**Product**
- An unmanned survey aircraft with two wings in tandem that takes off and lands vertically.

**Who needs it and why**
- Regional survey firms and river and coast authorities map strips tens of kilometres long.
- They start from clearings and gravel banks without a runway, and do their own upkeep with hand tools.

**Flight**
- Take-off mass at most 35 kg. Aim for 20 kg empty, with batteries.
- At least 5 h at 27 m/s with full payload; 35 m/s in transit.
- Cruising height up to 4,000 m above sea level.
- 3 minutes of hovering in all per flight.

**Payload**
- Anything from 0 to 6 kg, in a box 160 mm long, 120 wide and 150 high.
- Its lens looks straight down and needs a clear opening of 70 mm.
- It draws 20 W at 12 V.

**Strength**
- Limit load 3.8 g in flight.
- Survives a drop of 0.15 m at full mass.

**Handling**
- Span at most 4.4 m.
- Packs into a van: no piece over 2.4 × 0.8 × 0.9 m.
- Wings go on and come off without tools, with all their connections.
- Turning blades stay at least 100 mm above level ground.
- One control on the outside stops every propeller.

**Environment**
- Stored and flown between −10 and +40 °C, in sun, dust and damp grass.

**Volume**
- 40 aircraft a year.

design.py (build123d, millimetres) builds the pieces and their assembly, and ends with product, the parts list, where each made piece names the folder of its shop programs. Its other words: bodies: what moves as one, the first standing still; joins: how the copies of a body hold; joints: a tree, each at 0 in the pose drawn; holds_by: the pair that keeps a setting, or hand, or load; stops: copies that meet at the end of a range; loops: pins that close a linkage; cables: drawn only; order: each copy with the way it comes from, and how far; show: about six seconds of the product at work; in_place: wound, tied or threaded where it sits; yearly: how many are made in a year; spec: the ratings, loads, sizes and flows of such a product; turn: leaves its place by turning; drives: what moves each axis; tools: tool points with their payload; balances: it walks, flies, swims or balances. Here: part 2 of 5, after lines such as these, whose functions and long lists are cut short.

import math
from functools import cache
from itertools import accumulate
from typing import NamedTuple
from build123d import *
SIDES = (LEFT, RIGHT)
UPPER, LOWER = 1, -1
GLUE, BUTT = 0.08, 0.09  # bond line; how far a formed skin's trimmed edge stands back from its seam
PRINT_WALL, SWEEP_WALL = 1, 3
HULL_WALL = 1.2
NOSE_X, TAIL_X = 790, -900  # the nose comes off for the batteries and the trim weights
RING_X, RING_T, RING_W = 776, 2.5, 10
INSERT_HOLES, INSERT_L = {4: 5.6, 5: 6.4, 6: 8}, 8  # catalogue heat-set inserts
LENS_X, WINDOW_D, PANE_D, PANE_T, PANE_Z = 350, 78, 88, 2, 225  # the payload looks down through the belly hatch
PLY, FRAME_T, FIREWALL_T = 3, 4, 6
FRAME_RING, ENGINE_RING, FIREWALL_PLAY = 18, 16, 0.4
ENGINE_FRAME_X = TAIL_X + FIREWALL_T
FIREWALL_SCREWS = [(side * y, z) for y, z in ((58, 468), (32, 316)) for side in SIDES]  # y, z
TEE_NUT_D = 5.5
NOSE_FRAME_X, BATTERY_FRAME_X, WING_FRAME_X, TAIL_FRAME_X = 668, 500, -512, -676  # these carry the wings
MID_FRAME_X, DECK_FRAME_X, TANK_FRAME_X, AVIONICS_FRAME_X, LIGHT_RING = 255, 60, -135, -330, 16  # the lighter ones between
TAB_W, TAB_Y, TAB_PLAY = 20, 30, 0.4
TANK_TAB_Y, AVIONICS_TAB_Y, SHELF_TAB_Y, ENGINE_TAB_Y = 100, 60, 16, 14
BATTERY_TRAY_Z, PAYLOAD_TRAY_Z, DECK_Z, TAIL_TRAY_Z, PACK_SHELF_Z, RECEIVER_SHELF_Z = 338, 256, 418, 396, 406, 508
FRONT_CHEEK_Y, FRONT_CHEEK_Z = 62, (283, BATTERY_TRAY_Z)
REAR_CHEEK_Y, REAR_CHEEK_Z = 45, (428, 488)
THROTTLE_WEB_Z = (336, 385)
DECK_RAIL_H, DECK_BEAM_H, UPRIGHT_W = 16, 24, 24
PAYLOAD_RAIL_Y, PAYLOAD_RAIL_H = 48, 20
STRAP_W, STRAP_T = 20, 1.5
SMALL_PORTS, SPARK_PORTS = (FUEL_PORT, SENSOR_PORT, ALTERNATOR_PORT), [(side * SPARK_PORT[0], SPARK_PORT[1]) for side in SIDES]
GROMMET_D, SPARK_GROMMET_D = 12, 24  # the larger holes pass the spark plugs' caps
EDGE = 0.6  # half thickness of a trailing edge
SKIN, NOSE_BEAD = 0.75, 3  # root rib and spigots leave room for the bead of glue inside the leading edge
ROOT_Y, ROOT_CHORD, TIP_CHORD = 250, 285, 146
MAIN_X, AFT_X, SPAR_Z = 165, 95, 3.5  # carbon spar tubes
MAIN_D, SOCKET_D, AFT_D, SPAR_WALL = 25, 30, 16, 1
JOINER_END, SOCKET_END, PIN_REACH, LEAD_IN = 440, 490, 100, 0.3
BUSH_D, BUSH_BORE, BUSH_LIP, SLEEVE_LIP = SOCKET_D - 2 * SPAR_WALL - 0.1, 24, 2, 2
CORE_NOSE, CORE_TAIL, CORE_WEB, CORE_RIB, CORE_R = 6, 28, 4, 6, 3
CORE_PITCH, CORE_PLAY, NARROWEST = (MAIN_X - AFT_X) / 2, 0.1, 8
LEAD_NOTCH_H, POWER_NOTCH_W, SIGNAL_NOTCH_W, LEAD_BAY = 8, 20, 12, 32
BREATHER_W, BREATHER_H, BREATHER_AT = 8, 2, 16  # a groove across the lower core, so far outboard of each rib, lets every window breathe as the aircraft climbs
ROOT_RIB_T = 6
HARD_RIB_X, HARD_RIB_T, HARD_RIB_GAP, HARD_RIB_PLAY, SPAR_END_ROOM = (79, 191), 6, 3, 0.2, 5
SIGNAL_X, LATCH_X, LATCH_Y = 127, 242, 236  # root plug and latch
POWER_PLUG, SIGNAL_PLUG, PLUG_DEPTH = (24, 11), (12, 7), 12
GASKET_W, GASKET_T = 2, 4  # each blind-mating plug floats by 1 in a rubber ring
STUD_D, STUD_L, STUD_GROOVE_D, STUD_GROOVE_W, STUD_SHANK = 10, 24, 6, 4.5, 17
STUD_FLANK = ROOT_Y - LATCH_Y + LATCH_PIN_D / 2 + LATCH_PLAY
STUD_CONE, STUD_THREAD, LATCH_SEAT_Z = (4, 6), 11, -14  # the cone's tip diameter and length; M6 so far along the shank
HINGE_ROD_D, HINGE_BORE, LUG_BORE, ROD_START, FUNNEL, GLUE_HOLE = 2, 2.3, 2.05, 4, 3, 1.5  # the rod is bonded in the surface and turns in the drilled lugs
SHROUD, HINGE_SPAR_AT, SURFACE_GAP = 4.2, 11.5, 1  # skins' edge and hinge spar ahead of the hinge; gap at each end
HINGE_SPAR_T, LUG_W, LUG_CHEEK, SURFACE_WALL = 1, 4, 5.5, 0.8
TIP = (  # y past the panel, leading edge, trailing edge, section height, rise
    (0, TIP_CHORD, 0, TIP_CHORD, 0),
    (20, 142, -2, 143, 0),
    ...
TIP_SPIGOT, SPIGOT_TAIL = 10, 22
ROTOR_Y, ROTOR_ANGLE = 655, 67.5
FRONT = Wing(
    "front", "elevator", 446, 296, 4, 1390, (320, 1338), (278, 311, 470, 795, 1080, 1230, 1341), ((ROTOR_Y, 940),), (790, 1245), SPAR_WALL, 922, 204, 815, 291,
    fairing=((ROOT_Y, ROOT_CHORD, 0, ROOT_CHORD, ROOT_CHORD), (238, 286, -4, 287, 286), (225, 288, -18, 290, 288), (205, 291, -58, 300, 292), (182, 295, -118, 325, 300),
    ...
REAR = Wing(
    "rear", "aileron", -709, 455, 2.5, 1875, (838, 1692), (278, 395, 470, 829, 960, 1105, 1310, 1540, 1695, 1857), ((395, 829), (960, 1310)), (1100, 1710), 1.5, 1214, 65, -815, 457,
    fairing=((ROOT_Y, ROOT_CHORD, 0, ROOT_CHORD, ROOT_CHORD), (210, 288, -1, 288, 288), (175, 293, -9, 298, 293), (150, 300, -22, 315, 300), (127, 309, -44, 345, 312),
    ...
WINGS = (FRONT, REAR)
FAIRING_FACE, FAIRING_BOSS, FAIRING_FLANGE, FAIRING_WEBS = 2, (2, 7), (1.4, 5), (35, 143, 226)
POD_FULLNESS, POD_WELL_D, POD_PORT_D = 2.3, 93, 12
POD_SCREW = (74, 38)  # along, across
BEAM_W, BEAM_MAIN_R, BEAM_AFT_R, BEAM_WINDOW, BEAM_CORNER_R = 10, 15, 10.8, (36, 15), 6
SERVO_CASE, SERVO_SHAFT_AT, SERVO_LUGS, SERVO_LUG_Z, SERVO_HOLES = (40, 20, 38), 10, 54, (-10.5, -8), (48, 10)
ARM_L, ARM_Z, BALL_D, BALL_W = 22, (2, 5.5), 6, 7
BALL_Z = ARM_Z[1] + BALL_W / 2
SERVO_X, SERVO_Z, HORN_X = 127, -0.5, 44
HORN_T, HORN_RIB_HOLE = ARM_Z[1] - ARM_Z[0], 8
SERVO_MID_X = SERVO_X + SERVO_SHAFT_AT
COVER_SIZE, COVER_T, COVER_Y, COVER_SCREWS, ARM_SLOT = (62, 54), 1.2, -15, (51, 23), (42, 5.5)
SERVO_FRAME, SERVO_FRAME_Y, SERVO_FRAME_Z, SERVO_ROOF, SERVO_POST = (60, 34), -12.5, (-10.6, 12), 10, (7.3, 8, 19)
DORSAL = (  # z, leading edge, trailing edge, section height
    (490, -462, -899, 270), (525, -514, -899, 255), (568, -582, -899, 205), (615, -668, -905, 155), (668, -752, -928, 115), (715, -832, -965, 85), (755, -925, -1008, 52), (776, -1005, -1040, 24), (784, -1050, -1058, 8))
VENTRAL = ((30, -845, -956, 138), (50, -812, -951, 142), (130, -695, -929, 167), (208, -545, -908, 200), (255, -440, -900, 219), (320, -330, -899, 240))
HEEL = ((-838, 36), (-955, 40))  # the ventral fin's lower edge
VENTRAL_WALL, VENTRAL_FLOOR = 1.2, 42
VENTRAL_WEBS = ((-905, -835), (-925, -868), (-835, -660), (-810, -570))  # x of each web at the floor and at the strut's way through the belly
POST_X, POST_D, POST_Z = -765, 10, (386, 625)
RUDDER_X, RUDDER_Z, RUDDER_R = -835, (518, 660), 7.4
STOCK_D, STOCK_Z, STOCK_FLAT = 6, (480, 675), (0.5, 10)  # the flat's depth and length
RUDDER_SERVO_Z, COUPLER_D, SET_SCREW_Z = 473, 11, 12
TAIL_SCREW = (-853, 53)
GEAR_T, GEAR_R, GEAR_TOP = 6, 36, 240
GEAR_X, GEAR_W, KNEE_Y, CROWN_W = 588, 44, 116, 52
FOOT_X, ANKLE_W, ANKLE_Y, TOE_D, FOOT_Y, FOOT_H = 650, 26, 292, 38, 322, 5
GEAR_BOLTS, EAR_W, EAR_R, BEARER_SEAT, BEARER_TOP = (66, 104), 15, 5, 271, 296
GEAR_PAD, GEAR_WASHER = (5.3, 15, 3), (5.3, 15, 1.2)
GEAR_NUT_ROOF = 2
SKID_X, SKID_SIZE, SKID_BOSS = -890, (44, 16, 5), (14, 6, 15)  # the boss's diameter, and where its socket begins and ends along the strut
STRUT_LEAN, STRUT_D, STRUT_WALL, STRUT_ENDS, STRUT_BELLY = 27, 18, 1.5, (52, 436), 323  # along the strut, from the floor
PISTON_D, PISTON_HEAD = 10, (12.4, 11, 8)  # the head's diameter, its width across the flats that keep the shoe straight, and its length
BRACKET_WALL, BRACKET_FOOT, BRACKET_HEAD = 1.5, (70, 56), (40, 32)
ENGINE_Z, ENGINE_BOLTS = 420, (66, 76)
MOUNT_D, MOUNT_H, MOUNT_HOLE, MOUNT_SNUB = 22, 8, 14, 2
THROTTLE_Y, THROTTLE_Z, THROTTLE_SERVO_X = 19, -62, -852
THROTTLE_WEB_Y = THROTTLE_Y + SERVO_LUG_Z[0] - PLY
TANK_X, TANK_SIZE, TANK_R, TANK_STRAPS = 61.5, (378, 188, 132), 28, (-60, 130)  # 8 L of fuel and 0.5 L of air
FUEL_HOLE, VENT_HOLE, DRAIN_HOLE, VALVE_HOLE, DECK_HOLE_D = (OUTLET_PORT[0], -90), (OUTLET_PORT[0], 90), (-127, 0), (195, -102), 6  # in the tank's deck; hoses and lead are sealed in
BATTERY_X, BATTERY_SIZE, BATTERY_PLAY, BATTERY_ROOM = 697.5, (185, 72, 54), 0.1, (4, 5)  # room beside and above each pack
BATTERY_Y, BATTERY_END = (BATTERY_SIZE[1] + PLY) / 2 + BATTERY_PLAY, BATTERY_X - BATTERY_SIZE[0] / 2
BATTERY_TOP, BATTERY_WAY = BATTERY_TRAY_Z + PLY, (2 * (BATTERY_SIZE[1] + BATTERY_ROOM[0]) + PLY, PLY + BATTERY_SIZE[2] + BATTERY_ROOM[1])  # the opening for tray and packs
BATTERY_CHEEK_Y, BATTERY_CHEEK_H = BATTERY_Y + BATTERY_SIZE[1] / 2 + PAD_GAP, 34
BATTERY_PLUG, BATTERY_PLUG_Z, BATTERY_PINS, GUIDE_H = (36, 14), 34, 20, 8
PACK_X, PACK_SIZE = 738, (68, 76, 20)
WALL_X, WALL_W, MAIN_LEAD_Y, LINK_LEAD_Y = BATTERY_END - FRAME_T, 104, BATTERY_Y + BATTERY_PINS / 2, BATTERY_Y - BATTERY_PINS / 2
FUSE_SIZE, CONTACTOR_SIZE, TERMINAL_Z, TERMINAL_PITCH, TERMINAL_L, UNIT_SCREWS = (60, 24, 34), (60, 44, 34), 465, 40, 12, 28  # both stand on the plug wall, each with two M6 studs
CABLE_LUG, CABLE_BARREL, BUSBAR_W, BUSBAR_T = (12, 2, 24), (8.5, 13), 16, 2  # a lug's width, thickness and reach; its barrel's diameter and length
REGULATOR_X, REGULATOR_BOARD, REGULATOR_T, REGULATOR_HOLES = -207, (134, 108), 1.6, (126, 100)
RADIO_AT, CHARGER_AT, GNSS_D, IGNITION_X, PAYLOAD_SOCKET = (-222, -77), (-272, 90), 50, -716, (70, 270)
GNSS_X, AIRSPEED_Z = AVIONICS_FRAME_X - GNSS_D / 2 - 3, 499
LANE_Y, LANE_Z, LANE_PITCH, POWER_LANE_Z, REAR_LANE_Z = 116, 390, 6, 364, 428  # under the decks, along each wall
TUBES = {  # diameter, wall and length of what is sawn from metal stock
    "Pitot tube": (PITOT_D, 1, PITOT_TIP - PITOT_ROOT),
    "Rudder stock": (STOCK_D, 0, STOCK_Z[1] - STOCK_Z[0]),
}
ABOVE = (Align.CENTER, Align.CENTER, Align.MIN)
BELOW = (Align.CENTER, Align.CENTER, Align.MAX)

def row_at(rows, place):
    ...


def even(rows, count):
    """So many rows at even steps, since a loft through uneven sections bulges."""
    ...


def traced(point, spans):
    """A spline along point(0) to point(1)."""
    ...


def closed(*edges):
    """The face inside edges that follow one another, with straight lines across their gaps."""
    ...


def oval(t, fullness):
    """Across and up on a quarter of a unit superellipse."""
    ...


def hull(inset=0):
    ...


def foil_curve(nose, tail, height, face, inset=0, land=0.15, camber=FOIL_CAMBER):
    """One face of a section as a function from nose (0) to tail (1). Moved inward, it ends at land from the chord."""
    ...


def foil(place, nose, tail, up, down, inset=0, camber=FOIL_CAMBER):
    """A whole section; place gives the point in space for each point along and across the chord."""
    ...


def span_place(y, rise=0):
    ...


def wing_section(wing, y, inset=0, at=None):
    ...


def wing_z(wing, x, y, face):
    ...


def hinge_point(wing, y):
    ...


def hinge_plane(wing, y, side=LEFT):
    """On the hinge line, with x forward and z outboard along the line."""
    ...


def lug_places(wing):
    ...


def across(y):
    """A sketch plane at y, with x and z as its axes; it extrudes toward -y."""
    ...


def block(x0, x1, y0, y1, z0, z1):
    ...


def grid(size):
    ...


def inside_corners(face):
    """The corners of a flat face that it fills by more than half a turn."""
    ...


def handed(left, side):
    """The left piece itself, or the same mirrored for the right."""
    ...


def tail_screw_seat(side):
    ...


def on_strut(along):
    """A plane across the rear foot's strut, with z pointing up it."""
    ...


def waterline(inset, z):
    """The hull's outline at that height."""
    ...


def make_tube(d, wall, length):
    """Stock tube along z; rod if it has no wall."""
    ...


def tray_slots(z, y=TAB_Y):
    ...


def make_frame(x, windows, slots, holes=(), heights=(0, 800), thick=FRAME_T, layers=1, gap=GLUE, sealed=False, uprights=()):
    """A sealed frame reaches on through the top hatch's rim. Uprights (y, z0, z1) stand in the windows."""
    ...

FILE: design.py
def make_engine_frame():
    """The firewall is screwed to it. With that off, the tail's servos and the ignition can be reached."""
    windows = [(0, TAIL_TRAY_Z - 8, ENGINE_RING), (TAIL_TRAY_Z + 10, 600, ENGINE_RING)]
    mounts = [(y, ENGINE_Z + z, MOUNT_D + 2) for y, z in grid(ENGINE_BOLTS) if z < 0]
    return make_frame(ENGINE_FRAME_X, windows, tray_slots(TAIL_TRAY_Z, ENGINE_TAB_Y), [*mounts, *[(*screw, TEE_NUT_D) for screw in FIREWALL_SCREWS]])


def make_firewall():
    """One of its two laminated layers."""
    link = (THROTTLE_Y + BALL_Z, ENGINE_Z + THROTTLE_Z - ARM_L + 2, 8, 14)
    web = (THROTTLE_WEB_Y + PLY / 2, sum(THROTTLE_WEB_Z) / 2, PLY + TAB_PLAY, TAB_W + TAB_PLAY)
    holes = [(y, ENGINE_Z + z, MOUNT_HOLE) for y, z in grid(ENGINE_BOLTS)] + [(*screw, 4.5) for screw in FIREWALL_SCREWS]
    holes += [(*port, GROMMET_D) for port in SMALL_PORTS] + [(*port, SPARK_GROMMET_D) for port in SPARK_PORTS]
    return make_frame(TAIL_X, [], [link, web], holes, thick=FIREWALL_T, layers=2, gap=FIREWALL_PLAY)


def tray_blank(outline, tabs, tab_y=TAB_Y):
    """A tray's outline from its half widths (x, y), with two tabs into each frame (x, thickness)."""
    with BuildSketch() as blank:
        Polygon(*[(x, -y) for x, y in outline], *reversed(outline), align=None)
        for x, thick in tabs:
            with Locations(*[(x + thick / 2, side * tab_y) for side in SIDES]):
                Rectangle(thick, TAB_W)
    return blank.sketch


def make_battery_tray():
    """The lift packs slide in on it from the nose. Behind them stand the plug wall and the current sensor."""
    wide, half = BATTERY_CHEEK_Y + PLY, BATTERY_WAY[0] / 2 - 0.2
    blank = tray_blank([(BATTERY_FRAME_X + FRAME_T, half), (WALL_X, wide), (NOSE_FRAME_X, wide), (NOSE_FRAME_X, half), (RING_X + RING_T + 2, half)], [(BATTERY_FRAME_X, FRAME_T)])
    with BuildPart() as tray:
        with BuildSketch():
            add(blank)
            with Locations(*[(BATTERY_END - FRAME_T / 2, side * TAB_Y) for side in SIDES]):
                Rectangle(FRAME_T + TAB_PLAY, TAB_W + TAB_PLAY, mode=Mode.SUBTRACT)
            with Locations(*[(BATTERY_X - 10, side * (BATTERY_Y - 3)) for side in SIDES]):
                RectangleRounded(140, 40, 15, mode=Mode.SUBTRACT)
        extrude(amount=PLY)
    return tray.part


def guide_tabs():
    """Heights over the battery tray."""
    return BATTERY_PLUG_Z, TERMINAL_Z - BATTERY_TOP


def make_plug_wall():
    """Stops the lift packs, and holds the plugs that they slide onto. Fuse and contactor stand on its back, above them."""
    units = TERMINAL_Z - BATTERY_TOP
    with BuildPart() as wall:
        with BuildSketch(Plane.YZ):
            Rectangle(2 * BATTERY_CHEEK_Y, BATTERY_SIZE[2], align=(Align.CENTER, Align.MIN))
            RectangleRounded(WALL_W, units + FUSE_SIZE[0] / 2, 8, align=(Align.CENTER, Align.MIN))
            with GridLocations(2 * TAB_Y, 0, 2, 1):
                Rectangle(TAB_W, PLY, align=(Align.CENTER, Align.MAX))
            with Locations(*[(0, z) for z in guide_tabs()]):
                Rectangle(PLY + TAB_PLAY, TAB_W + TAB_PLAY, mode=Mode.SUBTRACT)
            with Locations((0, BATTERY_PLUG_Z)), GridLocations(2 * BATTERY_Y, 0, 2, 1):
                RectangleRounded(*[size + 2 * GASKET_W + 0.1 for size in BATTERY_PLUG], 2 + GASKET_W, mode=Mode.SUBTRACT)
            with Locations((0, units)), GridLocations(2 * LINK_LEAD_Y, UNIT_SCREWS, 2, 2):
                Circle(2.25, mode=Mode.SUBTRACT)
        extrude(amount=-FRAME_T)
    return wall.part


def make_battery_cheek():
    """Backs the pad that holds a lift pack against the guide."""
    with BuildPart() as cheek:
        with BuildSketch(across(PLY / 2)):
            Rectangle(NOSE_FRAME_X - WALL_X, BATTERY_CHEEK_H, align=Align.MIN)
        extrude(amount=PLY)
    return cheek.part


def make_busbar():
    """Links the upper studs of fuse and contactor"""
    with BuildPart() as bar:
        with BuildSketch():
            SlotCenterToCenter(2 * LINK_LEAD_Y, BUSBAR_W)
            with GridLocations(2 * LINK_LEAD_Y, 0, 2, 1):
                Circle(3.3, mode=Mode.SUBTRACT)
        extrude(amount=BUSBAR_T)
    return bar.part


def make_battery_guide():
    """Parts the two packs and braces the plug wall."""
    length, top = RING_X - BATTERY_END, guide_tabs()[1] + TAB_W / 2 + 4
    with BuildPart() as guide:
        with BuildSketch(across(PLY / 2)):
            Polygon((0, 0), (length, 0), (length, PLY), (length - 20, GUIDE_H), (BATTERY_SIZE[2], GUIDE_H), (8, top), (0, top), align=None)
            with Locations(*[(-FRAME_T / 2, z) for z in guide_tabs()]):
                Rectangle(FRAME_T, TAB_W)
        extrude(amount=PLY)
    return guide.part


def make_pack_shelf():
    """Carries the avionics pack, just inside the nose ring."""
    half = PACK_SIZE[1] / 2 + 8
    blank = tray_blank([(NOSE_FRAME_X + FRAME_T, half), (RING_X + RING_T + 2, half)], [(NOSE_FRAME_X, FRAME_T)])
    with BuildPart() as shelf:
        with BuildSketch():
            add(blank)
            with Locations((PACK_X, 0)):
                RectangleRounded(50, 56, 10, mode=Mode.SUBTRACT)
                with GridLocations(0, PACK_SIZE[1] + STRAP_T, 1, 2):
                    SlotOverall(STRAP_W + 4, 3, mode=Mode.SUBTRACT)
        extrude(amount=PLY)
    return shelf.part


def make_payload_tray():
    blank = tray_blank([(MID_FRAME_X + PLY, 95), (BATTERY_FRAME_X, 70)], [(MID_FRAME_X, PLY), (BATTERY_FRAME_X, FRAME_T)])
    with BuildPart() as tray:
        with BuildSketch():
            add(blank)
            with Locations((LENS_X, 0)):
                Circle(PAYLOAD_RAIL_Y - 3, mode=Mode.SUBTRACT)
            with Locations((LENS_X + 97, 0)):
                RectangleRounded(76, 2 * PAYLOAD_RAIL_Y - 16, 15, mode=Mode.SUBTRACT)
            with Locations(((MID_FRAME_X + BATTERY_FRAME_X) / 2, 0)), GridLocations(50, 116, 4, 2):
                Circle(2.25, mode=Mode.SUBTRACT)
        extrude(amount=PLY)
    return tray.part


def make_payload_rail():
    """Stiffens the tray from below, and tapers where the belly rises."""
    x0, x1 = MID_FRAME_X + PLY, BATTERY_FRAME_X
    with BuildPart() as rail:
        with BuildSketch(across(PLY / 2)):
            Polygon((x0, 0), (x0, -PAYLOAD_RAIL_H), (x1 - 100, -PAYLOAD_RAIL_H), (x1, 8 - PAYLOAD_RAIL_H), (x1, 0), align=None)
        extrude(amount=PLY)
    return rail.part


def make_deck_rail():
    """Stands on the deck against the tank's round edge. The straps pass through its notches, so that no slot pierces the deck."""
    with BuildPart() as rail:
        with BuildSketch(across(PLY / 2)):
            with Locations((sum(TANK_STRAPS) / 2, 0)):
                Rectangle(TANK_STRAPS[1] - TANK_STRAPS[0] + 5 * STRAP_W, DECK_RAIL_H, align=(Align.CENTER, Align.MIN))
            with Locations(*[(x, 0) for x in TANK_STRAPS]):
                Rectangle(STRAP_W + 4, 2 * PLY, mode=Mode.SUBTRACT)
        extrude(amount=PLY)
    return rail.part


def deck_blank(x0, x1, tab_y):
    """From wall to wall, between two light frames."""
    outline = Pos(0, 0, -DECK_Z) * waterline(HULL_WALL + GLUE, DECK_Z)
    with BuildSketch() as blank:
        add(outline)
        with Locations(((x0 + PLY + x1) / 2, 0)):
            Rectangle(x1 - x0 - PLY, 400, mode=Mode.INTERSECT)
            with GridLocations(x1 - x0, 2 * tab_y, 2, 2):
                Rectangle(PLY, TAB_W)
    return blank.sketch


def make_tank_deck():
    """The floor of the tank's bay. Its seams are filleted; the bay is painted fuel-proof, drains overboard, and holds every joint of the fuel line but the carburettor's."""
    blank = deck_blank(TANK_FRAME_X, MID_FRAME_X, TANK_TAB_Y)
    with BuildPart() as deck:
        with BuildSketch():
            add(blank)
            with Locations(FUEL_HOLE, VENT_HOLE, DRAIN_HOLE, VALVE_HOLE):
                Circle(DECK_HOLE_D / 2, mode=Mode.SUBTRACT)
        extrude(amount=PLY)
    return deck.part


def make_avionics_deck():
    """The loom drops through a slot at each side."""
    blank = deck_blank(AVIONICS_FRAME_X, TANK_FRAME_X, AVIONICS_TAB_Y)
    with BuildPart() as deck:
        with BuildSketch():
            add(blank)
            with Locations((REGULATOR_X, 0)):
                RectangleRounded(REGULATOR_HOLES[0] - 10, REGULATOR_HOLES[1], 15, mode=Mode.SUBTRACT)
                with GridLocations(*REGULATOR_HOLES, 2, 2):
                    Circle(1.7, mode=Mode.SUBTRACT)
            with Locations(*[(REGULATOR_X + 18, side * (LANE_Y - 4)) for side in SIDES]):
                RectangleRounded(86, 24, 8, mode=Mode.SUBTRACT)
        extrude(amount=PLY)
    return deck.part


def make_receiver_shelf():
    """High under the crown, away from the ignition and the power board."""
    blank = tray_blank([(GNSS_X - GNSS_D / 2, GNSS_D / 2 - 8), (AVIONICS_FRAME_X, SHELF_TAB_Y + TAB_W / 2 + 2)], [(AVIONICS_FRAME_X, PLY)], SHELF_TAB_Y)
    with BuildPart() as shelf:
        extrude(blank, PLY)
    return shelf.part


def make_tail_tray():
    """Bonded to both walls, into which it leads the strut's push."""
    outline, x0 = Pos(0, 0, -TAIL_TRAY_Z) * waterline(HULL_WALL + GLUE, TAIL_TRAY_Z), ENGINE_FRAME_X + FRAME_T
    with BuildPart() as tray:
        with BuildSketch():
            add(outline)
            with Locations(((x0 + TAIL_FRAME_X) / 2, 0)):
                Rectangle(TAIL_FRAME_X - x0, 400, mode=Mode.INTERSECT)
            with Locations(*[(x + FRAME_T / 2, side * y) for x, y in ((ENGINE_FRAME_X, ENGINE_TAB_Y), (TAIL_FRAME_X, TAB_Y)) for side in SIDES]):
                Rectangle(FRAME_T, TAB_W)
            with Locations((POST_X, 0)):
                Circle(POST_D / 2 + 0.05, mode=Mode.SUBTRACT)
            with Locations((POST_X - 30, -25)):
                SlotOverall(44, 26, mode=Mode.SUBTRACT)
            with Locations((RUDDER_X - 20, 0)):
                RectangleRounded(56, 76, 15, mode=Mode.SUBTRACT)
        extrude(amount=PLY)
    return tray.part


def make_cheek(wing, x0, x1, heights):
    """Carries a wing's two sleeves between the frames at x0 and x1."""
    with BuildPart() as cheek:
        with BuildSketch(across(PLY / 2)):
            with Locations(((x0 + x1 + FRAME_T) / 2, sum(heights) / 2)):
                Rectangle(x1 - x0 - FRAME_T, heights[1] - heights[0])
                Rectangle(x1 - x0 + FRAME_T, TAB_W)
            for x, d in ((MAIN_X, SOCKET_D), (AFT_X, AFT_D)):
                with Locations((wing.point(x, 0).X, wing.point(x, 0).Z)):
                    Circle(d / 2 + 0.05, mode=Mode.SUBTRACT)
        extrude(amount=PLY)
    return cheek.part


def make_front_cheek():
    return make_cheek(FRONT, BATTERY_FRAME_X, NOSE_FRAME_X, FRONT_CHEEK_Z)


def make_rear_cheek():
    return make_cheek(REAR, TAIL_FRAME_X, WING_FRAME_X, REAR_CHEEK_Z)


def make_throttle_web():
    """It stands on the firewall, braced by a gusset; two posts behind it take the servo's screws."""
    x0, length, middle = TAIL_X + FIREWALL_T, 96, (THROTTLE_SERVO_X + SERVO_SHAFT_AT, ENGINE_Z + THROTTLE_Z)
    with BuildPart() as web:
        with BuildSketch(across(PLY)):
            with Locations((x0 + length / 2, sum(THROTTLE_WEB_Z) / 2)):
                Rectangle(length, THROTTLE_WEB_Z[1] - THROTTLE_WEB_Z[0])
            with Locations((TAIL_X + FIREWALL_T / 2, sum(THROTTLE_WEB_Z) / 2)):
                Rectangle(FIREWALL_T, TAB_W)
        extrude(amount=PLY)
        with BuildSketch(across(PLY)), Locations(middle):
            RectangleRounded(SERVO_LUGS + 4, SERVO_CASE[1], 2)
        extrude(amount=8)
        with BuildSketch(across(PLY)), Locations(middle):
            Rectangle(SERVO_CASE[0] + 0.4, SERVO_CASE[1] + 0.4)
            with GridLocations(*SERVO_HOLES, 2, 2):
                Circle(1.15)
        extrude(amount=8, mode=Mode.SUBTRACT)
        with BuildSketch(Plane.XY.offset(THROTTLE_WEB_Z[1])):
            Polygon((x0, 0), (x0, -25), (x0 + length - 10, 0), align=None)
        extrude(amount=-PLY)
    return web.part


# Landing gear

def gear_lines():
    """The legs' slope, the length that a bend takes from each side of its corner, and the straight length of a leg."""
    drop, spread = GEAR_TOP - GEAR_T - FOOT_H, ANKLE_Y - KNEE_Y
    slope = math.atan2(drop, spread)
    setback = (GEAR_R + GEAR_T / 2) * math.tan(slope / 2)
    return math.degrees(slope), setback, math.hypot(drop, spread) - 2 * setback


def toe_outline():
    """The toe, flat, from the end of the ankle's bend."""
    reach = FOOT_Y - ANKLE_Y - gear_lines()[1]
    with BuildSketch() as toe:
        Rectangle(ANKLE_W, reach, align=(Align.CENTER, Align.MIN))
        with Locations((0, reach)):
            Circle(TOE_D / 2)
        Rectangle(TOE_D, TOE_D, align=(Align.CENTER, Align.MAX), mode=Mode.SUBTRACT)
    return toe.sketch


def crown_outline():
    """The flat middle of the gear, from knee to knee, with an ear for each bolt."""
    knee, shoulder = KNEE_Y - gear_lines()[1], GEAR_BOLTS[1] / 2 + EAR_W
    edge = [(GEAR_W / 2, -knee), (CROWN_W / 2, -shoulder), (CROWN_W / 2, shoulder), (GEAR_W / 2, knee)]
    with BuildSketch() as outline:
        Polygon(*edge, *[(-x, -y) for x, y in edge], align=None)
        with GridLocations(0, GEAR_BOLTS[1], 1, 2):
            SlotCenterToCenter(GEAR_BOLTS[0], EAR_W)
        fillet(inside_corners(outline.face()), EAR_R)
        with GridLocations(*GEAR_BOLTS, 2, 2):
            Circle(2.75, mode=Mode.SUBTRACT)
    return outline.sketch


def make_landing_gear():
    slope, setback, leg = gear_lines()
    toe, middle, rake = toe_outline(), crown_outline(), FOOT_X - GEAR_X
    knee = Vector(GEAR_X, KNEE_Y - setback, GEAR_TOP - GEAR_T / 2)
    ankle = Vector(FOOT_X, ANKLE_Y + setback, FOOT_H + GEAR_T / 2)
    down = Vector(0, math.cos(math.radians(slope)), -math.sin(math.radians(slope)))
    centre = Vector(0, 0, GEAR_R + GEAR_T / 2)
    with BuildPart() as gear:
        extrude(Pos(GEAR_X, 0, knee.Z) * middle, GEAR_T / 2, both=True)
        for start, width, axis in ((knee, GEAR_W, knee - centre), (ankle, ANKLE_W, ankle + centre)):
            with BuildSketch(Plane(start, (1, 0, 0), (0, 1, 0))):
                Rectangle(width, GEAR_T)
            revolve(axis=Axis(axis, (-1, 0, 0)), revolution_arc=slope)
        with BuildSketch(Plane(Vector(GEAR_X, KNEE_Y, knee.Z) + down * setback, (1, 0, 0), Vector(1, 0, 0).cross(down))):
            Polygon((-GEAR_W / 2, 0), (GEAR_W / 2, 0), (rake + ANKLE_W / 2, leg), (rake - ANKLE_W / 2, leg), align=None)
        extrude(amount=GEAR_T / 2, both=True)
        extrude(Plane(ankle) * toe, GEAR_T / 2, both=True)
        mirror(about=Plane.XZ)
    return gear.part


def gear_posts(tie_x):
    """A post round each bolt, a web between each side's two, and a tie across."""
    with BuildSketch() as posts:
        with GridLocations(0, GEAR_BOLTS[1], 1, 2):
            Rectangle(GEAR_BOLTS[0], 4)
        with Locations((tie_x, 0)):
            Rectangle(3, GEAR_BOLTS[1])
        with GridLocations(*GEAR_BOLTS, 2, 2):
            Circle(EAR_W / 2)
            Circle(2.75, mode=Mode.SUBTRACT)
    return posts.sketch


def make_gear_saddle():
    """Fills the room between the belly and the gear's pads"""
    posts = gear_posts(GEAR_BOLTS[0] / 2)
    with BuildPart() as saddle:
        extrude(Pos(GEAR_X, 0, GEAR_TOP + GEAR_PAD[2]) * posts, 40)
        add(hull(-GLUE), mode=Mode.SUBTRACT)
    return saddle.part


def make_gear_bearer():
    """Leads the gear's load into the cheeks. Each nut slides into a slot under a roof, and is bonded there"""
    posts, (flats, _, nut) = gear_posts(0), NUTS["ISO10511"][5]
    with BuildPart() as bearer:
        with BuildSketch(Plane((GEAR_X, 0, BEARER_SEAT + nut + 0.2 + GEAR_NUT_ROOF))):
            add(posts)
            Rectangle(PLY, 2 * FRONT_CHEEK_Y)
        extrude(amount=-44)
        with Locations(*[(GEAR_X, side * (FRONT_CHEEK_Y - PLY / 2), BEARER_TOP) for side in SIDES]):
            Box(GEAR_BOLTS[0] + 10, PLY, 60, align=BELOW)
        add(hull(HULL_WALL + GLUE), mode=Mode.INTERSECT)
        with BuildSketch(Plane((GEAR_X, 0, BEARER_SEAT))):
            with GridLocations(*GEAR_BOLTS, 2, 2):
                RegularPolygon(flats / 2 + 0.1, 6, major_radius=False)
            with GridLocations(GEAR_BOLTS[0] + EAR_W, GEAR_BOLTS[1], 2, 2):
                Rectangle(EAR_W, flats + 0.2)
        extrude(amount=nut + 0.2, mode=Mode.SUBTRACT)
    return bearer.part


# Fins

def fin_sections(rows, count, inset=0):
    return [foil(lambda p: Vector(p.X, p.Y, z), nose, tail, height, height, inset, 0) for z, nose, tail, height in even(rows, count)]


def set_back(row):
    """A smaller section for the room behind a swept leading edge, whose wall would be too thin."""
    place, nose, tail, height, *more = row
    return place, nose - SWEEP_WALL, tail, height * (1 - SWEEP_WALL / (nose - tail)), *more


def fin_room(rows, z0, z1, wall=PRINT_WALL):
    return fin_sections([set_back(row_at(rows, z0 + (z1 - z0) * k / 8)) for k in range(9)], 16, wall)


@cache
def dorsal_body():
    with BuildPart() as body:
        loft(fin_sections(DORSAL, 24))
    return body.part


def make_dorsal_fin():
    z0, z1 = RUDDER_Z
    with BuildPart() as room:
        loft(fin_room(DORSAL, DORSAL[0][0] + 2, 735))
        with Locations((POST_X, 0, POST_Z[1] + 3)):
            Cylinder(POST_D / 2 + 1.2, 200, align=BELOW, mode=Mode.SUBTRACT)
            Box(1.2, 60, 200, align=BELOW, mode=Mode.SUBTRACT)
        add(block(TAIL_X - 100, RUDDER_X + RUDDER_R + 2.5, -30, 30, 400, STOCK_Z[1] + 3), mode=Mode.SUBTRACT)
    with BuildPart() as fin:
        add(dorsal_body())
        add(room.part, mode=Mode.SUBTRACT)
        add(hull(-GLUE), mode=Mode.SUBTRACT)
        with BuildSketch(Plane((RUDDER_X, 0, z0 - 0.4))):
            Circle(RUDDER_R + 0.6)
            with Locations((3.5, 0)):
                Rectangle(200, 60, align=(Align.MAX, Align.CENTER))
        extrude(amount=z1 - z0 + 0.8, mode=Mode.SUBTRACT)
        for x, d, top in ((POST_X, POST_D + 0.1, POST_Z[1]), (RUDDER_X, STOCK_D + 0.3, STOCK_Z[1] + 1)):
            with Locations((x, 0, top)):
                Cylinder(d / 2, 200, align=BELOW, mode=Mode.SUBTRACT)
    return fin.part


def make_rudder():
    z0, z1 = RUDDER_Z
    with BuildPart() as room:
        loft(fin_room(DORSAL, z0 - 2, z1 - 1.5))
        add(block(RUDDER_X - 5, 0, -30, 30, z0 - 5, z1), mode=Mode.SUBTRACT)
    with BuildPart() as rudder:
        with BuildSketch(Plane((RUDDER_X, 0, z0))):
            Circle(RUDDER_R - 0.4)
            Polygon((-2, -6.5), (-2, 6.5), (-30, 20), (-150, 20), (-150, -20), (-30, -20), align=None)
        extrude(amount=z1 - z0)
        add(dorsal_body(), mode=Mode.INTERSECT)
        add(room.part, mode=Mode.SUBTRACT)
        with Locations((RUDDER_X, 0, z1)):
            Hole(STOCK_D / 2 + 0.05)
    return rudder.part


def make_rudder_stock():
    """The coupler's set screw bears on the flat at its foot"""
    rod, (depth, length) = make_tube(*TUBES["Rudder stock"]), STOCK_FLAT
    with BuildPart() as stock:
        add(rod)
        add(block(STOCK_D / 2 - depth, STOCK_D, -STOCK_D, STOCK_D, 0, length), mode=Mode.SUBTRACT)
    return stock.part


def heel_plane():
    (x0, z0), (x1, z1) = HEEL
    return Plane((x0, 0, z0), (x0 - x1, 0, z0 - z1), (z1 - z0, 0, x0 - x1))


def make_ventral_fin():
    """A sleeve round the strut's tube, and webs that fan out from the tip, keep its walls from buckling"""
    top = on_strut(STRUT_BELLY).origin.Z
    with BuildPart() as room:
        loft(fin_room(VENTRAL, VENTRAL_FLOOR, VENTRAL[-1][0] - 2, VENTRAL_WALL))
        add(Solid.make_cylinder(STRUT_D / 2 + 2 * VENTRAL_WALL, STRUT_ENDS[1], on_strut(0)), mode=Mode.SUBTRACT)
        for low, high in VENTRAL_WEBS:
            with Locations(Plane((low, 0, VENTRAL_FLOOR), (0, 1, 0), (high - low, 0, top - VENTRAL_FLOOR))):
                Box(60, PRINT_WALL, 1000, mode=Mode.SUBTRACT)
    with BuildPart() as fin:
        loft(fin_sections(VENTRAL, 18))
        add(room.part, mode=Mode.SUBTRACT)
        add(hull(-GLUE), mode=Mode.SUBTRACT)
        split(bisect_by=heel_plane())
        add(Solid.make_cylinder(STRUT_D / 2 + 0.05, STRUT_ENDS[1], on_strut(0)), mode=Mode.SUBTRACT)
    return fin.part


def make_tail_skid():
    """The wearing shoe of the rear foot"""
    (length, width, thick), (boss, floor, top) = SKID_SIZE, SKID_BOSS
    with BuildPart() as skid:
        with BuildSketch(Plane.XZ) as side:
            with Locations((SKID_X, thick / 2)):
                Rectangle(length, thick)
            fillet(side.vertices().group_by(Axis.Y)[0], thick - 1)
        extrude(amount=width / 2, both=True)
        add(Solid.make_cylinder(boss / 2, top, on_strut(0)))
        split(bisect_by=Plane.XY)
        with Locations(on_strut(top)):
            Hole(PISTON_D / 2 + 0.05, top - floor)
    return skid.part

def make_strut_bracket():
    """Seats the strut's tube: a foot on the belly, a sleeve, and a head under the tail tray whose tongue bears under the tail frame's cross bar"""
    bar, (length, width) = TAIL_TRAY_Z - 8, BRACKET_HEAD
    with BuildPart() as bracket:
        with BuildSketch(Plane(on_strut(STRUT_BELLY).origin)):
            RectangleRounded(*BRACKET_FOOT, 15)
        extrude(amount=15, both=True)
        add(hull(HULL_WALL + GLUE + BRACKET_WALL), mode=Mode.SUBTRACT)
        add(Solid.make_cylinder(STRUT_D / 2 + BRACKET_WALL, STRUT_ENDS[1], on_strut(0)))
        with BuildSketch(across(0)):
            Polygon((TAIL_FRAME_X, TAIL_TRAY_Z), (TAIL_FRAME_X - length, TAIL_TRAY_Z), (TAIL_FRAME_X - length, TAIL_TRAY_Z - 3), (TAIL_FRAME_X - length / 2, bar - 20),
                    (TAIL_FRAME_X + FRAME_T, bar - 8), (TAIL_FRAME_X + FRAME_T, bar), (TAIL_FRAME_X, bar), align=None)
        extrude(amount=width / 2, both=True)
        add(hull(HULL_WALL + GLUE), mode=Mode.INTERSECT)
        add(Solid.make_cylinder(STRUT_D / 2 + 0.05, STRUT_ENDS[1], on_strut(0)), mode=Mode.SUBTRACT)
    return bracket.part


def rudder_servo_at():
    return Pos(RUDDER_X, 0, RUDDER_SERVO_Z) * Rot(0, 0, 180)


def make_rudder_bridge():
    """Holds the rudder's servo under the fin"""
    x, y = TAIL_SCREW
    shelf = RUDDER_SERVO_Z + SERVO_LUG_Z[0]
    with BuildPart() as bridge:
        with BuildSketch(Plane((RUDDER_X - SERVO_SHAFT_AT, 0, shelf))):
            RectangleRounded(SERVO_LUGS + 6, SERVO_CASE[1] + 10, 4)
            with Locations((x - RUDDER_X + SERVO_SHAFT_AT, 0)):
                Rectangle(16, 2 * y + 10)
            Rectangle(SERVO_CASE[0] + 0.4, SERVO_CASE[1] + 0.4, mode=Mode.SUBTRACT)
            with GridLocations(*SERVO_HOLES, 2, 2):
                Circle(1.15, mode=Mode.SUBTRACT)
        extrude(amount=-8)
        with Locations(*[(x, side * (y - 5), shelf - 8) for side in SIDES]):
            Box(16, 26, 60, align=ABOVE)
        add(hull(HULL_WALL + GLUE), mode=Mode.INTERSECT)
        with Locations(*[tail_screw_seat(side) for side in SIDES]):
            Hole(1.4, 15)
    return bridge.part


# Wings

@cache
def left_root_fairing(wing):
    def sections(inset, rows):
        return [foil(span_place(y), nose, tail, up, down, inset) for y, nose, tail, up, down in rows]

    rows = even(wing.fairing, 16)
    face, (rim, deep) = ROOT_Y - FAIRING_FACE, FAIRING_BOSS
    sleeves = ((MAIN_X, SOCKET_D), (AFT_X, AFT_D))
    gaskets = [(x, [size + 2 * GASKET_W + 0.1 for size in plug]) for x, plug in ((wing.power_x, POWER_PLUG), (SIGNAL_X, SIGNAL_PLUG))]
    with BuildPart() as flange:  # lies on the hull for the bond
        add(wing.at.inverse() * hull(-GLUE - FAIRING_FLANGE[0]))
        loft(sections(FAIRING_FLANGE[1], rows), mode=Mode.SUBTRACT)
    with BuildPart() as room:
        loft(sections(PRINT_WALL, rows))
        add(flange.part, mode=Mode.SUBTRACT)
        with Locations(*[(x, ROOT_Y / 2) for x in FAIRING_WEBS]):
            Box(PRINT_WALL, ROOT_Y, 240, mode=Mode.SUBTRACT)
        add(block(-300, 400, face, face + 10, -60, 90), mode=Mode.SUBTRACT)
        add(block(LATCH_X - 9, LATCH_X + 9, ROOT_Y - STUD_L - 4, ROOT_Y, -60, SPAR_Z + 8), mode=Mode.SUBTRACT)
        add([Solid.make_cylinder(d / 2 + rim, deep, Plane((x, ROOT_Y, SPAR_Z), z_dir=(0, -1, 0))) for x, d in sleeves], mode=Mode.SUBTRACT)
        add([block(x - wide / 2 - rim, x + wide / 2 + rim, ROOT_Y - GASKET_T, ROOT_Y, SPAR_Z - high / 2 - rim, SPAR_Z + high / 2 + rim) for x, (wide, high) in gaskets], mode=Mode.SUBTRACT)
    with BuildPart() as fairing:
        loft(sections(0, rows))
        add(room.part, mode=Mode.SUBTRACT)
        add(wing.at.inverse() * hull(-GLUE), mode=Mode.SUBTRACT)
        for x, d in sleeves:  # a lip stops the sleeve, and its cone leads the joiner or pin in
            mouth = d / 2 - SPAR_WALL + 0.2
            with BuildSketch(Plane((x, ROOT_Y, SPAR_Z), (0, 0, 1), (1, 0, 0))):
                Polygon((0, 0), (mouth + 1, 0), (mouth, 1), (mouth, SLEEVE_LIP), (d / 2 + 0.05, SLEEVE_LIP), (d / 2 + 0.05, deep + 1), (0, deep + 1), align=None)
            revolve(axis=Axis((x, 0, SPAR_Z), (0, 1, 0)), mode=Mode.SUBTRACT)
        with BuildSketch(across(ROOT_Y)):
            for x, size in gaskets:
                with Locations((x, SPAR_Z)):
                    RectangleRounded(*size, 2 + GASKET_W)
        extrude(amount=GASKET_T, mode=Mode.SUBTRACT)
        with Locations(facing((LATCH_X, ROOT_Y, SPAR_Z), (0, 1, 0))):
            Hole(STUD_D / 2 + 0.4, STUD_L + 6)
        with Locations((LATCH_X, LATCH_Y, LATCH_SEAT_Z)):
            Cylinder(6.5, 10, align=BELOW, mode=Mode.SUBTRACT)
            Cylinder(INSERT_HOLES[6] / 2, SPAR_Z - LATCH_SEAT_Z, align=ABOVE, mode=Mode.SUBTRACT)
    return fairing.part


def make_root_fairing(wing, side):
    return handed(left_root_fairing(wing), side)


def skin_section(wing, y, face):
    chord, place = wing.chord(y), span_place(y)
    outer, inner = (foil_curve(chord, 0, chord, face, inset, 0) for inset in (0, SKIN))
    return closed(traced(lambda t: place(outer(t)), 14), Edge.make_line((0, y, 0), place(inner(1))), traced(lambda t: place(inner(1 - t)), 14))


def skin_cut_outs(wing, face):
    """What is trimmed from a left skin: the control surface, the way of the pod beam, and the servo's opening."""
    y0, y1 = wing.surface[0] - SURFACE_GAP, wing.surface[1] + SURFACE_GAP
    with BuildSketch() as cuts:
        Polygon((-10, y0), (hinge_point(wing, y0).X + SHROUD, y0), (hinge_point(wing, y1).X + SHROUD, y1), (-10, y1), align=None)
        fillet(cuts.vertices(), 2)
        for x0, x1, half in wing.notches[face == LOWER]:
            with Locations(((x0 + x1) / 2, ROTOR_Y)):
                RectangleRounded(x1 - x0, 2 * half, 4)
        if face == LOWER:
            with Locations((SERVO_MID_X, wing.servo_y + COVER_Y)):
                RectangleRounded(COVER_SIZE[0] + 1, COVER_SIZE[1] + 1, 2)
    return cuts.sketch


@cache
def left_skin(wing, face):
    cuts = skin_cut_outs(wing, face)
    with BuildPart() as skin:
        loft([skin_section(wing, ROOT_Y + (wing.end_y - ROOT_Y) * k / 12, face) for k in range(13)])
        add(block(-1, ROOT_CHORD + 1, ROOT_Y + BUTT, wing.end_y - BUTT, *sorted((face * BUTT, face * 40))), mode=Mode.INTERSECT)
        extrude(cuts, 40, both=True, mode=Mode.SUBTRACT)
    return skin.part


def make_skin(wing, face, side):
    return handed(left_skin(wing, face), side)


def make_gasket(size):
    """The rubber ring in which a blind-mating plug or socket floats; it is bonded inside and out, and seals nothing"""
    with BuildPart() as gasket:
        with BuildSketch():
            RectangleRounded(*[side + 2 * GASKET_W for side in size], 2 + GASKET_W)
            RectangleRounded(*[side + 0.1 for side in size], 2, mode=Mode.SUBTRACT)
        extrude(amount=GASKET_T)
    return gasket.part


def make_root_rib():
    """One rib serves both wings, so it has both places for the power plug"""
    y = ROOT_Y + ROOT_RIB_T
    outline = wing_section(FRONT, y, SKIN + GLUE, at=0).split(Plane.YZ.offset(FRONT.chord(y) - NOSE_BEAD), Keep.BOTTOM)
    with BuildPart() as rib:
        with BuildSketch(Plane.XZ):
            add(Plane.XZ.to_local_coords(outline))
            Rectangle(30, 30, mode=Mode.SUBTRACT)
            for x, d in ((MAIN_X, SOCKET_D + 0.1), (AFT_X, AFT_D + 0.1), (LATCH_X, 6.4)):
                with Locations((x, SPAR_Z)):
                    Circle(d / 2, mode=Mode.SUBTRACT)
            for x, (wide, high) in (*[(wing.power_x, POWER_PLUG) for wing in WINGS], (SIGNAL_X, SIGNAL_PLUG)):
                with Locations((x, SPAR_Z)):
                    RectangleRounded(wide + 0.1, high + 0.1, 2, mode=Mode.SUBTRACT)
        extrude(amount=ROOT_RIB_T / 2, both=True)
    return rib.part


def core_ribs(wing):
    """Inboard faces of all the core's ribs: the plain ones, and a pair each round the pod beam and the servo."""
    servo = wing.servo_y + COVER_Y
    half = (COVER_SIZE[1] + 1) / 2
    return sorted((*wing.ribs, ROTOR_Y - LEAD_BAY - CORE_RIB, ROTOR_Y + BEAM_W / 2 + CORE_PLAY, servo - half - CORE_RIB, servo + half))


def core_back(wing, y):
    """The core's edge behind which the hinge spar lies."""
    return hinge_point(wing, y).X + HINGE_SPAR_AT + HINGE_SPAR_T + GLUE


def hard_ribs(wing):
    """Inboard face of the plywood rib beside the pod beam, and of the one at the main spar's end."""
    return [y - HARD_RIB_GAP - HARD_RIB_T for y in (ROTOR_Y - BEAM_W / 2, wing.spar_ends[0])]


def make_hard_rib(wing, y):
    """Bonded to both skins and both halves of the core; the tubes slide in it"""
    outline = wing_section(wing, y + HARD_RIB_T, SKIN + GLUE, at=0).split(Plane.YZ.offset(HARD_RIB_X[0])).split(Plane.YZ.offset(HARD_RIB_X[1]), Keep.BOTTOM)
    with BuildPart() as rib:
        with BuildSketch(Plane.XZ):
            add(Plane.XZ.to_local_coords(outline))
            for x, d in ((MAIN_X, MAIN_D), (AFT_X, AFT_D)):
                with Locations((x, SPAR_Z)):
                    Circle((d + HARD_RIB_PLAY) / 2, mode=Mode.SUBTRACT)
            with Locations((SIGNAL_X, SPAR_Z)):
                SlotOverall(SIGNAL_NOTCH_W + 2, LEAD_NOTCH_H, mode=Mode.SUBTRACT)
        extrude(amount=HARD_RIB_T / 2, both=True)
    return rib.part


def core_lanes(wing, face, y):
    """Middle and pitch of the windows at a station. A dense stretch has none over the tubes, and halves those beside them."""
    dense = face == UPPER and any(y0 < y < y1 for y0, y1 in wing.dense)
    tubes, lanes = [x for x, end in zip((MAIN_X, AFT_X), wing.spar_ends) if y < end], []
    for middle in (AFT_X + cell * CORE_PITCH for cell in range(-2, 6)):
        if not dense or not AFT_X <= middle <= MAIN_X + CORE_PITCH:
            lanes.append((middle, CORE_PITCH))
        elif middle not in tubes:
            lanes += [(middle + way * CORE_PITCH / 4, CORE_PITCH / 2) for way in (-1, 1)]
    return lanes


def core_windows(wing, face):
    """The corners of each window between two webs and two ribs."""
    ribs, windows = core_ribs(wing), []
    for rib, y1 in zip(ribs, ribs[1:]):
        ys = (rib + CORE_RIB, y1)
        hinged = wing.surface[0] < sum(ys) / 2 < wing.surface[1]
        backs = [(core_back(wing, y) if hinged else CORE_TAIL) + CORE_WEB for y in ys]
        noses = [wing.chord(y) - CORE_NOSE - CORE_WEB for y in ys]
        for middle, pitch in core_lanes(wing, face, sum(ys) / 2):
            x0, x1 = (middle + way * (pitch - CORE_WEB) / 2 for way in (-1, 1))
            lefts, rights = [max(x0, back) for back in backs], noses if noses[1] < x1 + CORE_WEB + NARROWEST else (x1, x1)
            seats_servo = ys[0] < wing.servo_y < y1 and abs(middle - SERVO_MID_X) < (SERVO_FRAME[0] + pitch) / 2
            if min(right - left for left, right in zip(lefts, rights)) >= NARROWEST and not seats_servo:
                windows.append(((lefts[0], ys[0]), (rights[0], ys[0]), (rights[1], y1), (lefts[1], y1)))
    return windows


def core_plan(wing, face):
    """A half of the left core from above. The pod beam and the plywood ribs stand in slots across it."""
    ribs = core_ribs(wing)
    y0, y1, (h0, h1) = ribs[0], ribs[-1] + CORE_RIB, (wing.surface[0] - CORE_R, wing.surface[1] + CORE_R)
    edge = ROOT_CHORD * (wing.way > 0)
    with BuildSketch() as cuts:
        Polygon((0, h0), (core_back(wing, h0), h0), (core_back(wing, h1), h1), (0, h1), align=None)
        for corners in core_windows(wing, face):
            Polygon(*corners, align=None)
        fillet(cuts.vertices(), CORE_R)
        with Locations(*[(sum(HARD_RIB_X) / 2, y - GLUE) for y in hard_ribs(wing)]):
            RectangleRounded(HARD_RIB_X[1] - HARD_RIB_X[0] + 2 * CORE_R, GLUE + HARD_RIB_T + HARD_RIB_GAP + SPAR_END_ROOM, CORE_R, align=(Align.CENTER, Align.MIN))
        with Locations((MAIN_X, SOCKET_END + SPAR_END_ROOM + CORE_R)):
            RectangleRounded(CORE_PITCH - CORE_WEB, 4 * CORE_R, CORE_R, align=(Align.CENTER, Align.MAX))
    with BuildSketch() as plan:
        Polygon((CORE_TAIL, y0), (wing.chord(y0) - CORE_NOSE, y0), (wing.chord(y1) - CORE_NOSE, y1), (CORE_TAIL, y1), align=None)
        add(cuts.sketch, mode=Mode.SUBTRACT)
        for x, inboard in ((AFT_X if wing.way > 0 else MAIN_X + 3 * CORE_PITCH / 4, BEAM_W / 2 + CORE_PLAY), (wing.power_x, LEAD_BAY)):
            with Locations(((x + edge) / 2, ROTOR_Y - inboard)):
                Rectangle(abs(edge - x), inboard + BEAM_W / 2 + CORE_PLAY, align=(Align.CENTER, Align.MIN), mode=Mode.SUBTRACT)
    return plan.sketch


def core_grooves(wing):
    """Place, diameter and outer end of each tube's groove; each ends in a window."""
    return [(x, d + CORE_PLAY, y + SPAR_END_ROOM) for x, d, y in ((MAIN_X, SOCKET_D, SOCKET_END), (MAIN_X, MAIN_D, wing.spar_ends[0]), (AFT_X, AFT_D, wing.spar_ends[1]))]


def core_pockets(wing, face):
    """Middle, size and depth of what is sunk into a half core: two ways for leads, the servo's room and seat, and the breathers."""
    ways = [((x, (ROOT_Y + y) / 2), (wide, y - ROOT_Y), LEAD_NOTCH_H / 2) for x, wide, y in ((wing.power_x, POWER_NOTCH_W, ROTOR_Y), (SIGNAL_X, SIGNAL_NOTCH_W, wing.servo_y))]
    length, width = (size + 2 * GLUE for size in SERVO_FRAME)
    room = ((SERVO_MID_X, wing.servo_y + COVER_Y), (length, COVER_SIZE[1] + 1), SERVO_ROOF - SPAR_Z if face == UPPER else 17)
    seat = ((SERVO_MID_X, wing.servo_y + SERVO_FRAME_Y), (length, width), SERVO_FRAME_Z[1] + GLUE - SPAR_Z)
    breathers = [((wing.chord(y) / 2, y + BREATHER_AT), (wing.chord(y), BREATHER_W), BREATHER_H) for y in core_ribs(wing)[:-1]]
    return [*ways, room, seat] if face == UPPER else [*ways, room, *breathers]


def core_point(wing, y, face, t):
    """On the core's curved face, from the nose (0) to the tail (1)."""
    chord = wing.chord(y)
    return span_place(y)(foil_curve(chord, 0, chord, face, SKIN + GLUE)(t))


@cache
def left_core(wing, face):
    plan = core_plan(wing, face)
    with BuildPart() as core:
        loft([wing_section(wing, ROOT_Y + (wing.end_y - ROOT_Y) * k / 6, SKIN + GLUE) for k in range(7)])
        extrude(Pos(0, 0, SPAR_Z) * plan, 30, dir=(0, 0, face), mode=Mode.INTERSECT)
        for x, d, end in core_grooves(wing):
            add(Solid.make_cylinder(d / 2, end, Plane((x, 0, SPAR_Z), (0, 0, -face), (0, 1, 0))), mode=Mode.SUBTRACT)
        for middle, size, depth in core_pockets(wing, face):
            with BuildSketch(Plane.XY.offset(SPAR_Z)), Locations(middle):
                RectangleRounded(*size, CORE_R)
            extrude(amount=face * depth, mode=Mode.SUBTRACT)
    return core.part


def make_core(wing, face, side):
    return handed(left_core(wing, face), side)


def make_hinge_spar(wing):
    """Faces the core ahead of the control surface, and takes the hinge lugs; x runs outboard along it"""
    start = hinge_point(wing, wing.surface[0])
    corners = []
    for y, face in ((wing.surface[0], LOWER), (wing.surface[1], LOWER), (wing.surface[1], UPPER), (wing.surface[0], UPPER)):
        hinge = hinge_point(wing, y)
        corners.append((math.hypot(hinge.X - start.X, y - start.Y), wing_z(wing, hinge.X + HINGE_SPAR_AT, y, face) - face * (SKIN + GLUE)))
    with BuildPart() as spar:
        with BuildSketch(Plane.XZ):
            Polygon(*corners, align=None)
        extrude(amount=HINGE_SPAR_T / 2, both=True)
    return spar.part


def make_spar_bush():
    """Steps the spar down from its socket. Its collar stops on the socket's end; its lip stops the spar on one side and the joiner on the other"""
    length, r, bore, c = SOCKET_END - JOINER_END, BUSH_D / 2, MAIN_D / 2 + 0.05, LEAD_IN
    with BuildPart() as bush:
        with BuildSketch(Plane.XZ):
            Polygon((BUSH_BORE / 2, 0), (r - c, 0), (r, c), (r, length), (SOCKET_D / 2, length), (SOCKET_D / 2, length + BUSH_LIP), (bore + c, length + BUSH_LIP), (bore, length + BUSH_LIP - c),
                    (bore, BUSH_LIP), (BUSH_BORE / 2, BUSH_LIP), align=None)
        revolve(axis=Axis.Z)
    return bush.part


def make_latch_stud():
    """Its cone presses down the latch pin, which springs up into the groove"""
    r, groove, near = STUD_D / 2, STUD_GROOVE_D / 2, STUD_FLANK - STUD_GROOVE_W
    with BuildPart() as stud:
        with BuildSketch(Plane.XZ):
            Polygon((0, -STUD_SHANK), (2.4, -STUD_SHANK), (3, 0.6 - STUD_SHANK), (3, 0), (r, 0), (r, near), (groove, near), (groove, STUD_FLANK),
                    (r, STUD_FLANK), (r, STUD_L - STUD_CONE[1]), (STUD_CONE[0] / 2, STUD_L), (0, STUD_L), align=None)
        revolve(axis=Axis.Z)
    return stud.part


@cache
def left_wing_tip():
    def sections(rows, inset=0):
        return [foil(span_place(y, rise), nose, tail, height, height, inset) for y, nose, tail, height, rise in rows]

    def root(inset, tail, nose):
        section = foil(span_place(-TIP_SPIGOT), TIP_CHORD, 0, TIP_CHORD, TIP_CHORD, inset)
        return section.split(Plane.YZ.offset(tail)).split(Plane.YZ.offset(TIP_CHORD - nose), Keep.BOTTOM)

    with BuildPart() as tip:
        loft(sections(even(TIP, 16)))
        extrude(root(SKIN + GLUE, SPIGOT_TAIL, NOSE_BEAD), TIP_SPIGOT + 1, dir=(0, 1, 0))
        loft(sections([set_back(row_at(TIP, y)) for y in range(2, 71, 4)], PRINT_WALL + 0.1), mode=Mode.SUBTRACT)
        extrude(root(SKIN + GLUE + PRINT_WALL, 2 * SPIGOT_TAIL, 2 * NOSE_BEAD), TIP_SPIGOT + 4, dir=(0, 1, 0), mode=Mode.SUBTRACT)
    return tip.part


def make_wing_tip(side):
    return handed(left_wing_tip(), side)


def surface_section(wing, y, inset=0):
    """A round nose about the hinge, and two straight faces to the trailing edge."""
    hinge = hinge_point(wing, y)
    r = wing_z(wing, hinge.X, y, UPPER) - hinge.Z - 0.1 - inset
    tail = 6 * inset
    spread = math.asin((r - EDGE) / hinge.X)
    droop = math.atan2(hinge.Z, hinge.X)
    rim = [hinge + Vector(math.cos(a), 0, math.sin(a)) * r for a in (droop + math.pi / 2 + spread, droop, droop - math.pi / 2 - spread)]
    edge = [Vector(tail, y, tail * hinge.Z / hinge.X + face * (EDGE + (tail * math.tan(spread) - inset))) for face in (LOWER, UPPER)]
    return closed(Edge.make_three_point_arc(*rim), Edge.make_line(*edge))


@cache
def left_surface(wing, outer):
    """One half of an elevator or aileron; a spigot joins the two"""
    y0, y1 = wing.surface
    middle = (y0 + y1) / 2
    span, hollow = ((middle, y1), (middle - 1, y1 - 1.5)) if outer else ((y0, middle), (y0 + 1.5, middle - 2))
    lugs = [hinge_plane(wing, y) for y in lug_places(wing) if span[0] < y < span[1]]
    horn_y = wing.servo_y + ARM_Z[1]
    has_horn = span[0] < horn_y < span[1]
    with BuildPart() as room:
        loft([surface_section(wing, y, SURFACE_WALL) for y in hollow], ruled=True)
        with Locations(*lugs):
            Box(20, 30, LUG_W + 2 * LUG_CHEEK, mode=Mode.SUBTRACT)
        if has_horn:  # a rib carries the horn's moment into both walls
            add(block(0, ROOT_CHORD, horn_y - HORN_T, horn_y, -30, 30), mode=Mode.SUBTRACT)
    with BuildPart() as surface:
        loft([surface_section(wing, y) for y in span], ruled=True)
        add(room.part, mode=Mode.SUBTRACT)
        if not outer:
            loft([surface_section(wing, y, SURFACE_WALL + GLUE) for y in (middle - 1, middle + 8)], ruled=True)
            loft([surface_section(wing, y, 2 * SURFACE_WALL + GLUE) for y in (middle - 3, middle + 9)], ruled=True, mode=Mode.SUBTRACT)
        if has_horn:
            ball = (HORN_X, SERVO_Z - ARM_L)
            with BuildSketch(across(horn_y)):
                Polygon((18, 1), (HORN_X - 3.5, ball[1] - 2.5), (HORN_X + 4, ball[1]), (HORN_X - 2, 2), align=None)
                with Locations(ball):
                    Circle(4.5)
                    Circle(1.55, mode=Mode.SUBTRACT)
            extrude(amount=HORN_T)
            with Locations(hinge_plane(wing, horn_y - HORN_T / 2)):  # the hinge rod and the loose powder pass through the rib
                Cylinder(HORN_RIB_HOLE / 2, 2 * HORN_T, mode=Mode.SUBTRACT)
        with Locations(*[plane * Pos(6, 0) for plane in lugs]):
            Box(20, 30, LUG_W + 0.6, mode=Mode.SUBTRACT)
        with Locations(*[plane.offset(LUG_W / 2 + LUG_CHEEK) for plane in lugs]):  # a funnel catches the hinge rod, which comes from outboard
            Cone(HINGE_BORE / 2, HINGE_BORE / 2 + FUNNEL, FUNNEL, align=BELOW, mode=Mode.SUBTRACT)
            Cylinder(HINGE_BORE / 2, LUG_W + 2 * LUG_CHEEK + 1, align=BELOW, mode=Mode.SUBTRACT)
        for plane in lugs:  # a drop of glue beside each waxed lug fixes the rod where the lugs hold it
            add(Solid.make_cylinder(GLUE_HOLE / 2, 12, Plane(plane.offset(-LUG_W / 2 - LUG_CHEEK / 2).origin, z_dir=plane.x_dir)), mode=Mode.SUBTRACT)
        if outer:  # the rod is bonded in the end wall too
            add(Solid.make_cylinder(HINGE_BORE / 2, 6, hinge_plane(wing, y1 - 3)), mode=Mode.SUBTRACT)
    return surface.part


def make_surface(wing, outer, side):
    return handed(left_surface(wing, outer), side)


def make_hinge_lug():
    """Bonded to the hinge spar by its foot"""
    with BuildPart() as lug:
        with BuildSketch():
            Circle(2.8)
            Rectangle(HINGE_SPAR_AT, 4, align=(Align.MIN, Align.CENTER))
            Circle(LUG_BORE / 2, mode=Mode.SUBTRACT)
        extrude(amount=LUG_W / 2, both=True)
        with Locations((HINGE_SPAR_AT, 0, 0)):
            Box(1.5, 9, 24, align=(Align.MAX, Align.CENTER, Align.CENTER))
    return lug.part


def make_servo_frame():
    """Bonded into its seat in the core; it takes the cover's four screws. Its origin lies over the cover's"""
    (z0, z1), (length, width, _), (post_l, post_w, _) = SERVO_FRAME_Z, SERVO_CASE, SERVO_POST
    heads = SERVO_LUG_Z[1] + HEADS["TAPPING"][2.9][1]
    with BuildPart() as frame:
        with BuildSketch(Plane((0, SERVO_FRAME_Y, z0))):
            RectangleRounded(*SERVO_FRAME, CORE_R)
        extrude(amount=z1 - z0)
        with Locations((0, SERVO_FRAME_Y, z0)):
            Box(length + 0.6, SERVO_FRAME[1], width + 0.4, align=ABOVE, mode=Mode.SUBTRACT)
            with GridLocations(*COVER_SCREWS, 2, 2):
                Cylinder(1.15, 11, align=ABOVE, mode=Mode.SUBTRACT)
        with Locations((0, (SERVO_LUG_Z[0] - post_w + heads) / 2, z0)):
            Box(length + 2 * post_l + 1, heads - SERVO_LUG_Z[0] + post_w + 0.6, width + 0.4, align=ABOVE, mode=Mode.SUBTRACT)
    return frame.part


def make_servo_cover():
    """The servo is screwed by its lugs to two posts on it. Its origin lies just over the middle of the servo's top face; the arm's slot serves either wing"""
    z0, (post_l, post_w, _) = SERVO_FRAME_Z[0], SERVO_POST
    with BuildPart() as cover:
        with BuildSketch(Plane.XY.offset(z0)):
            with Locations((0, COVER_Y)):
                RectangleRounded(*COVER_SIZE, 2)
            with Locations((0, sum(ARM_Z) / 2)):
                RectangleRounded(*ARM_SLOT, 1, mode=Mode.SUBTRACT)
            with Locations((0, SERVO_FRAME_Y)), GridLocations(*COVER_SCREWS, 2, 2):
                Circle(1.55, mode=Mode.SUBTRACT)
        extrude(amount=-COVER_T)
        with Locations((0, SERVO_LUG_Z[0] - post_w / 2, z0)), GridLocations(SERVO_CASE[0] + 0.4 + post_l, 0, 2, 1):
            Box(*SERVO_POST, align=ABOVE)
        with BuildSketch(across(SERVO_LUG_Z[0])), Locations((0, SERVO_Z)), GridLocations(*SERVO_HOLES, 2, 2):
            Circle(1.15)
        extrude(amount=post_w, mode=Mode.SUBTRACT)
    return cover.part


# Pods

def pod_section(x, half, top, bottom):
    def point(k):
        angle = 2 * math.pi * (k + 0.5) / 24 - math.pi / 2
        side, up = oval(angle * 2 / math.pi, POD_FULLNESS)
        return Vector(x, math.copysign(half * side, math.cos(angle)), (top + bottom) / 2 + math.copysign((top - bottom) / 2 * up, math.sin(angle)))

    return Face(Wire([Edge.make_spline([point(k) for k in range(24)], periodic=True, parameters=list(range(25)))]))


def pod_seam(wing):
    (x0, z0), (x1, z1) = wing.pod_seam
    return Plane((x0, 0, z0), (1, 0, (z1 - z0) / (x1 - x0)), ((z0 - z1) / (x1 - x0), 0, 1))


def pod_screws(wing):
    """Where the heads of the cover's two screws bear."""
    (x0, z0), (x1, z1) = wing.pod_seam
    x = wing.motor_x - wing.way * POD_SCREW[0]
    return [(x, side * POD_SCREW[1], z0 + (z1 - z0) * (x - x0) / (x1 - x0) - 3) for side in SIDES]


@cache
def left_pod_shell(wing):
    """Pod and cover in one, about the pod's own middle plane."""
    def inside(x):
        row, ahead = row_at(wing.pod, x), row_at(wing.pod, x + 1)
        return x, *(a + way * PRINT_WALL * math.hypot(1, b - a) for a, b, way in zip(row[1:], ahead[1:], (-1, -1, 1)))

    x0, x1 = wing.pod[0][0] + 10, wing.pod[-1][0] - 10
    with BuildPart() as room:
        loft([pod_section(*inside(x0 + (x1 - x0) * (1 - math.cos(k * math.pi / 23)) / 4 + (x1 - x0) * k / 46)) for k in range(24)])
        with Locations(*pod_screws(wing)):
            Cylinder(4.5, 120, mode=Mode.SUBTRACT)
    with BuildPart() as panel:
        loft([wing_section(wing, ROTOR_Y + y, -GLUE, at=y) for y in (-80, 80)], ruled=True)
    with BuildPart() as shell:
        loft([pod_section(*row) for row in even(wing.pod, 30)])
        add(room.part, mode=Mode.SUBTRACT)
        add(wing.at * panel.part, mode=Mode.SUBTRACT)
    return shell.part
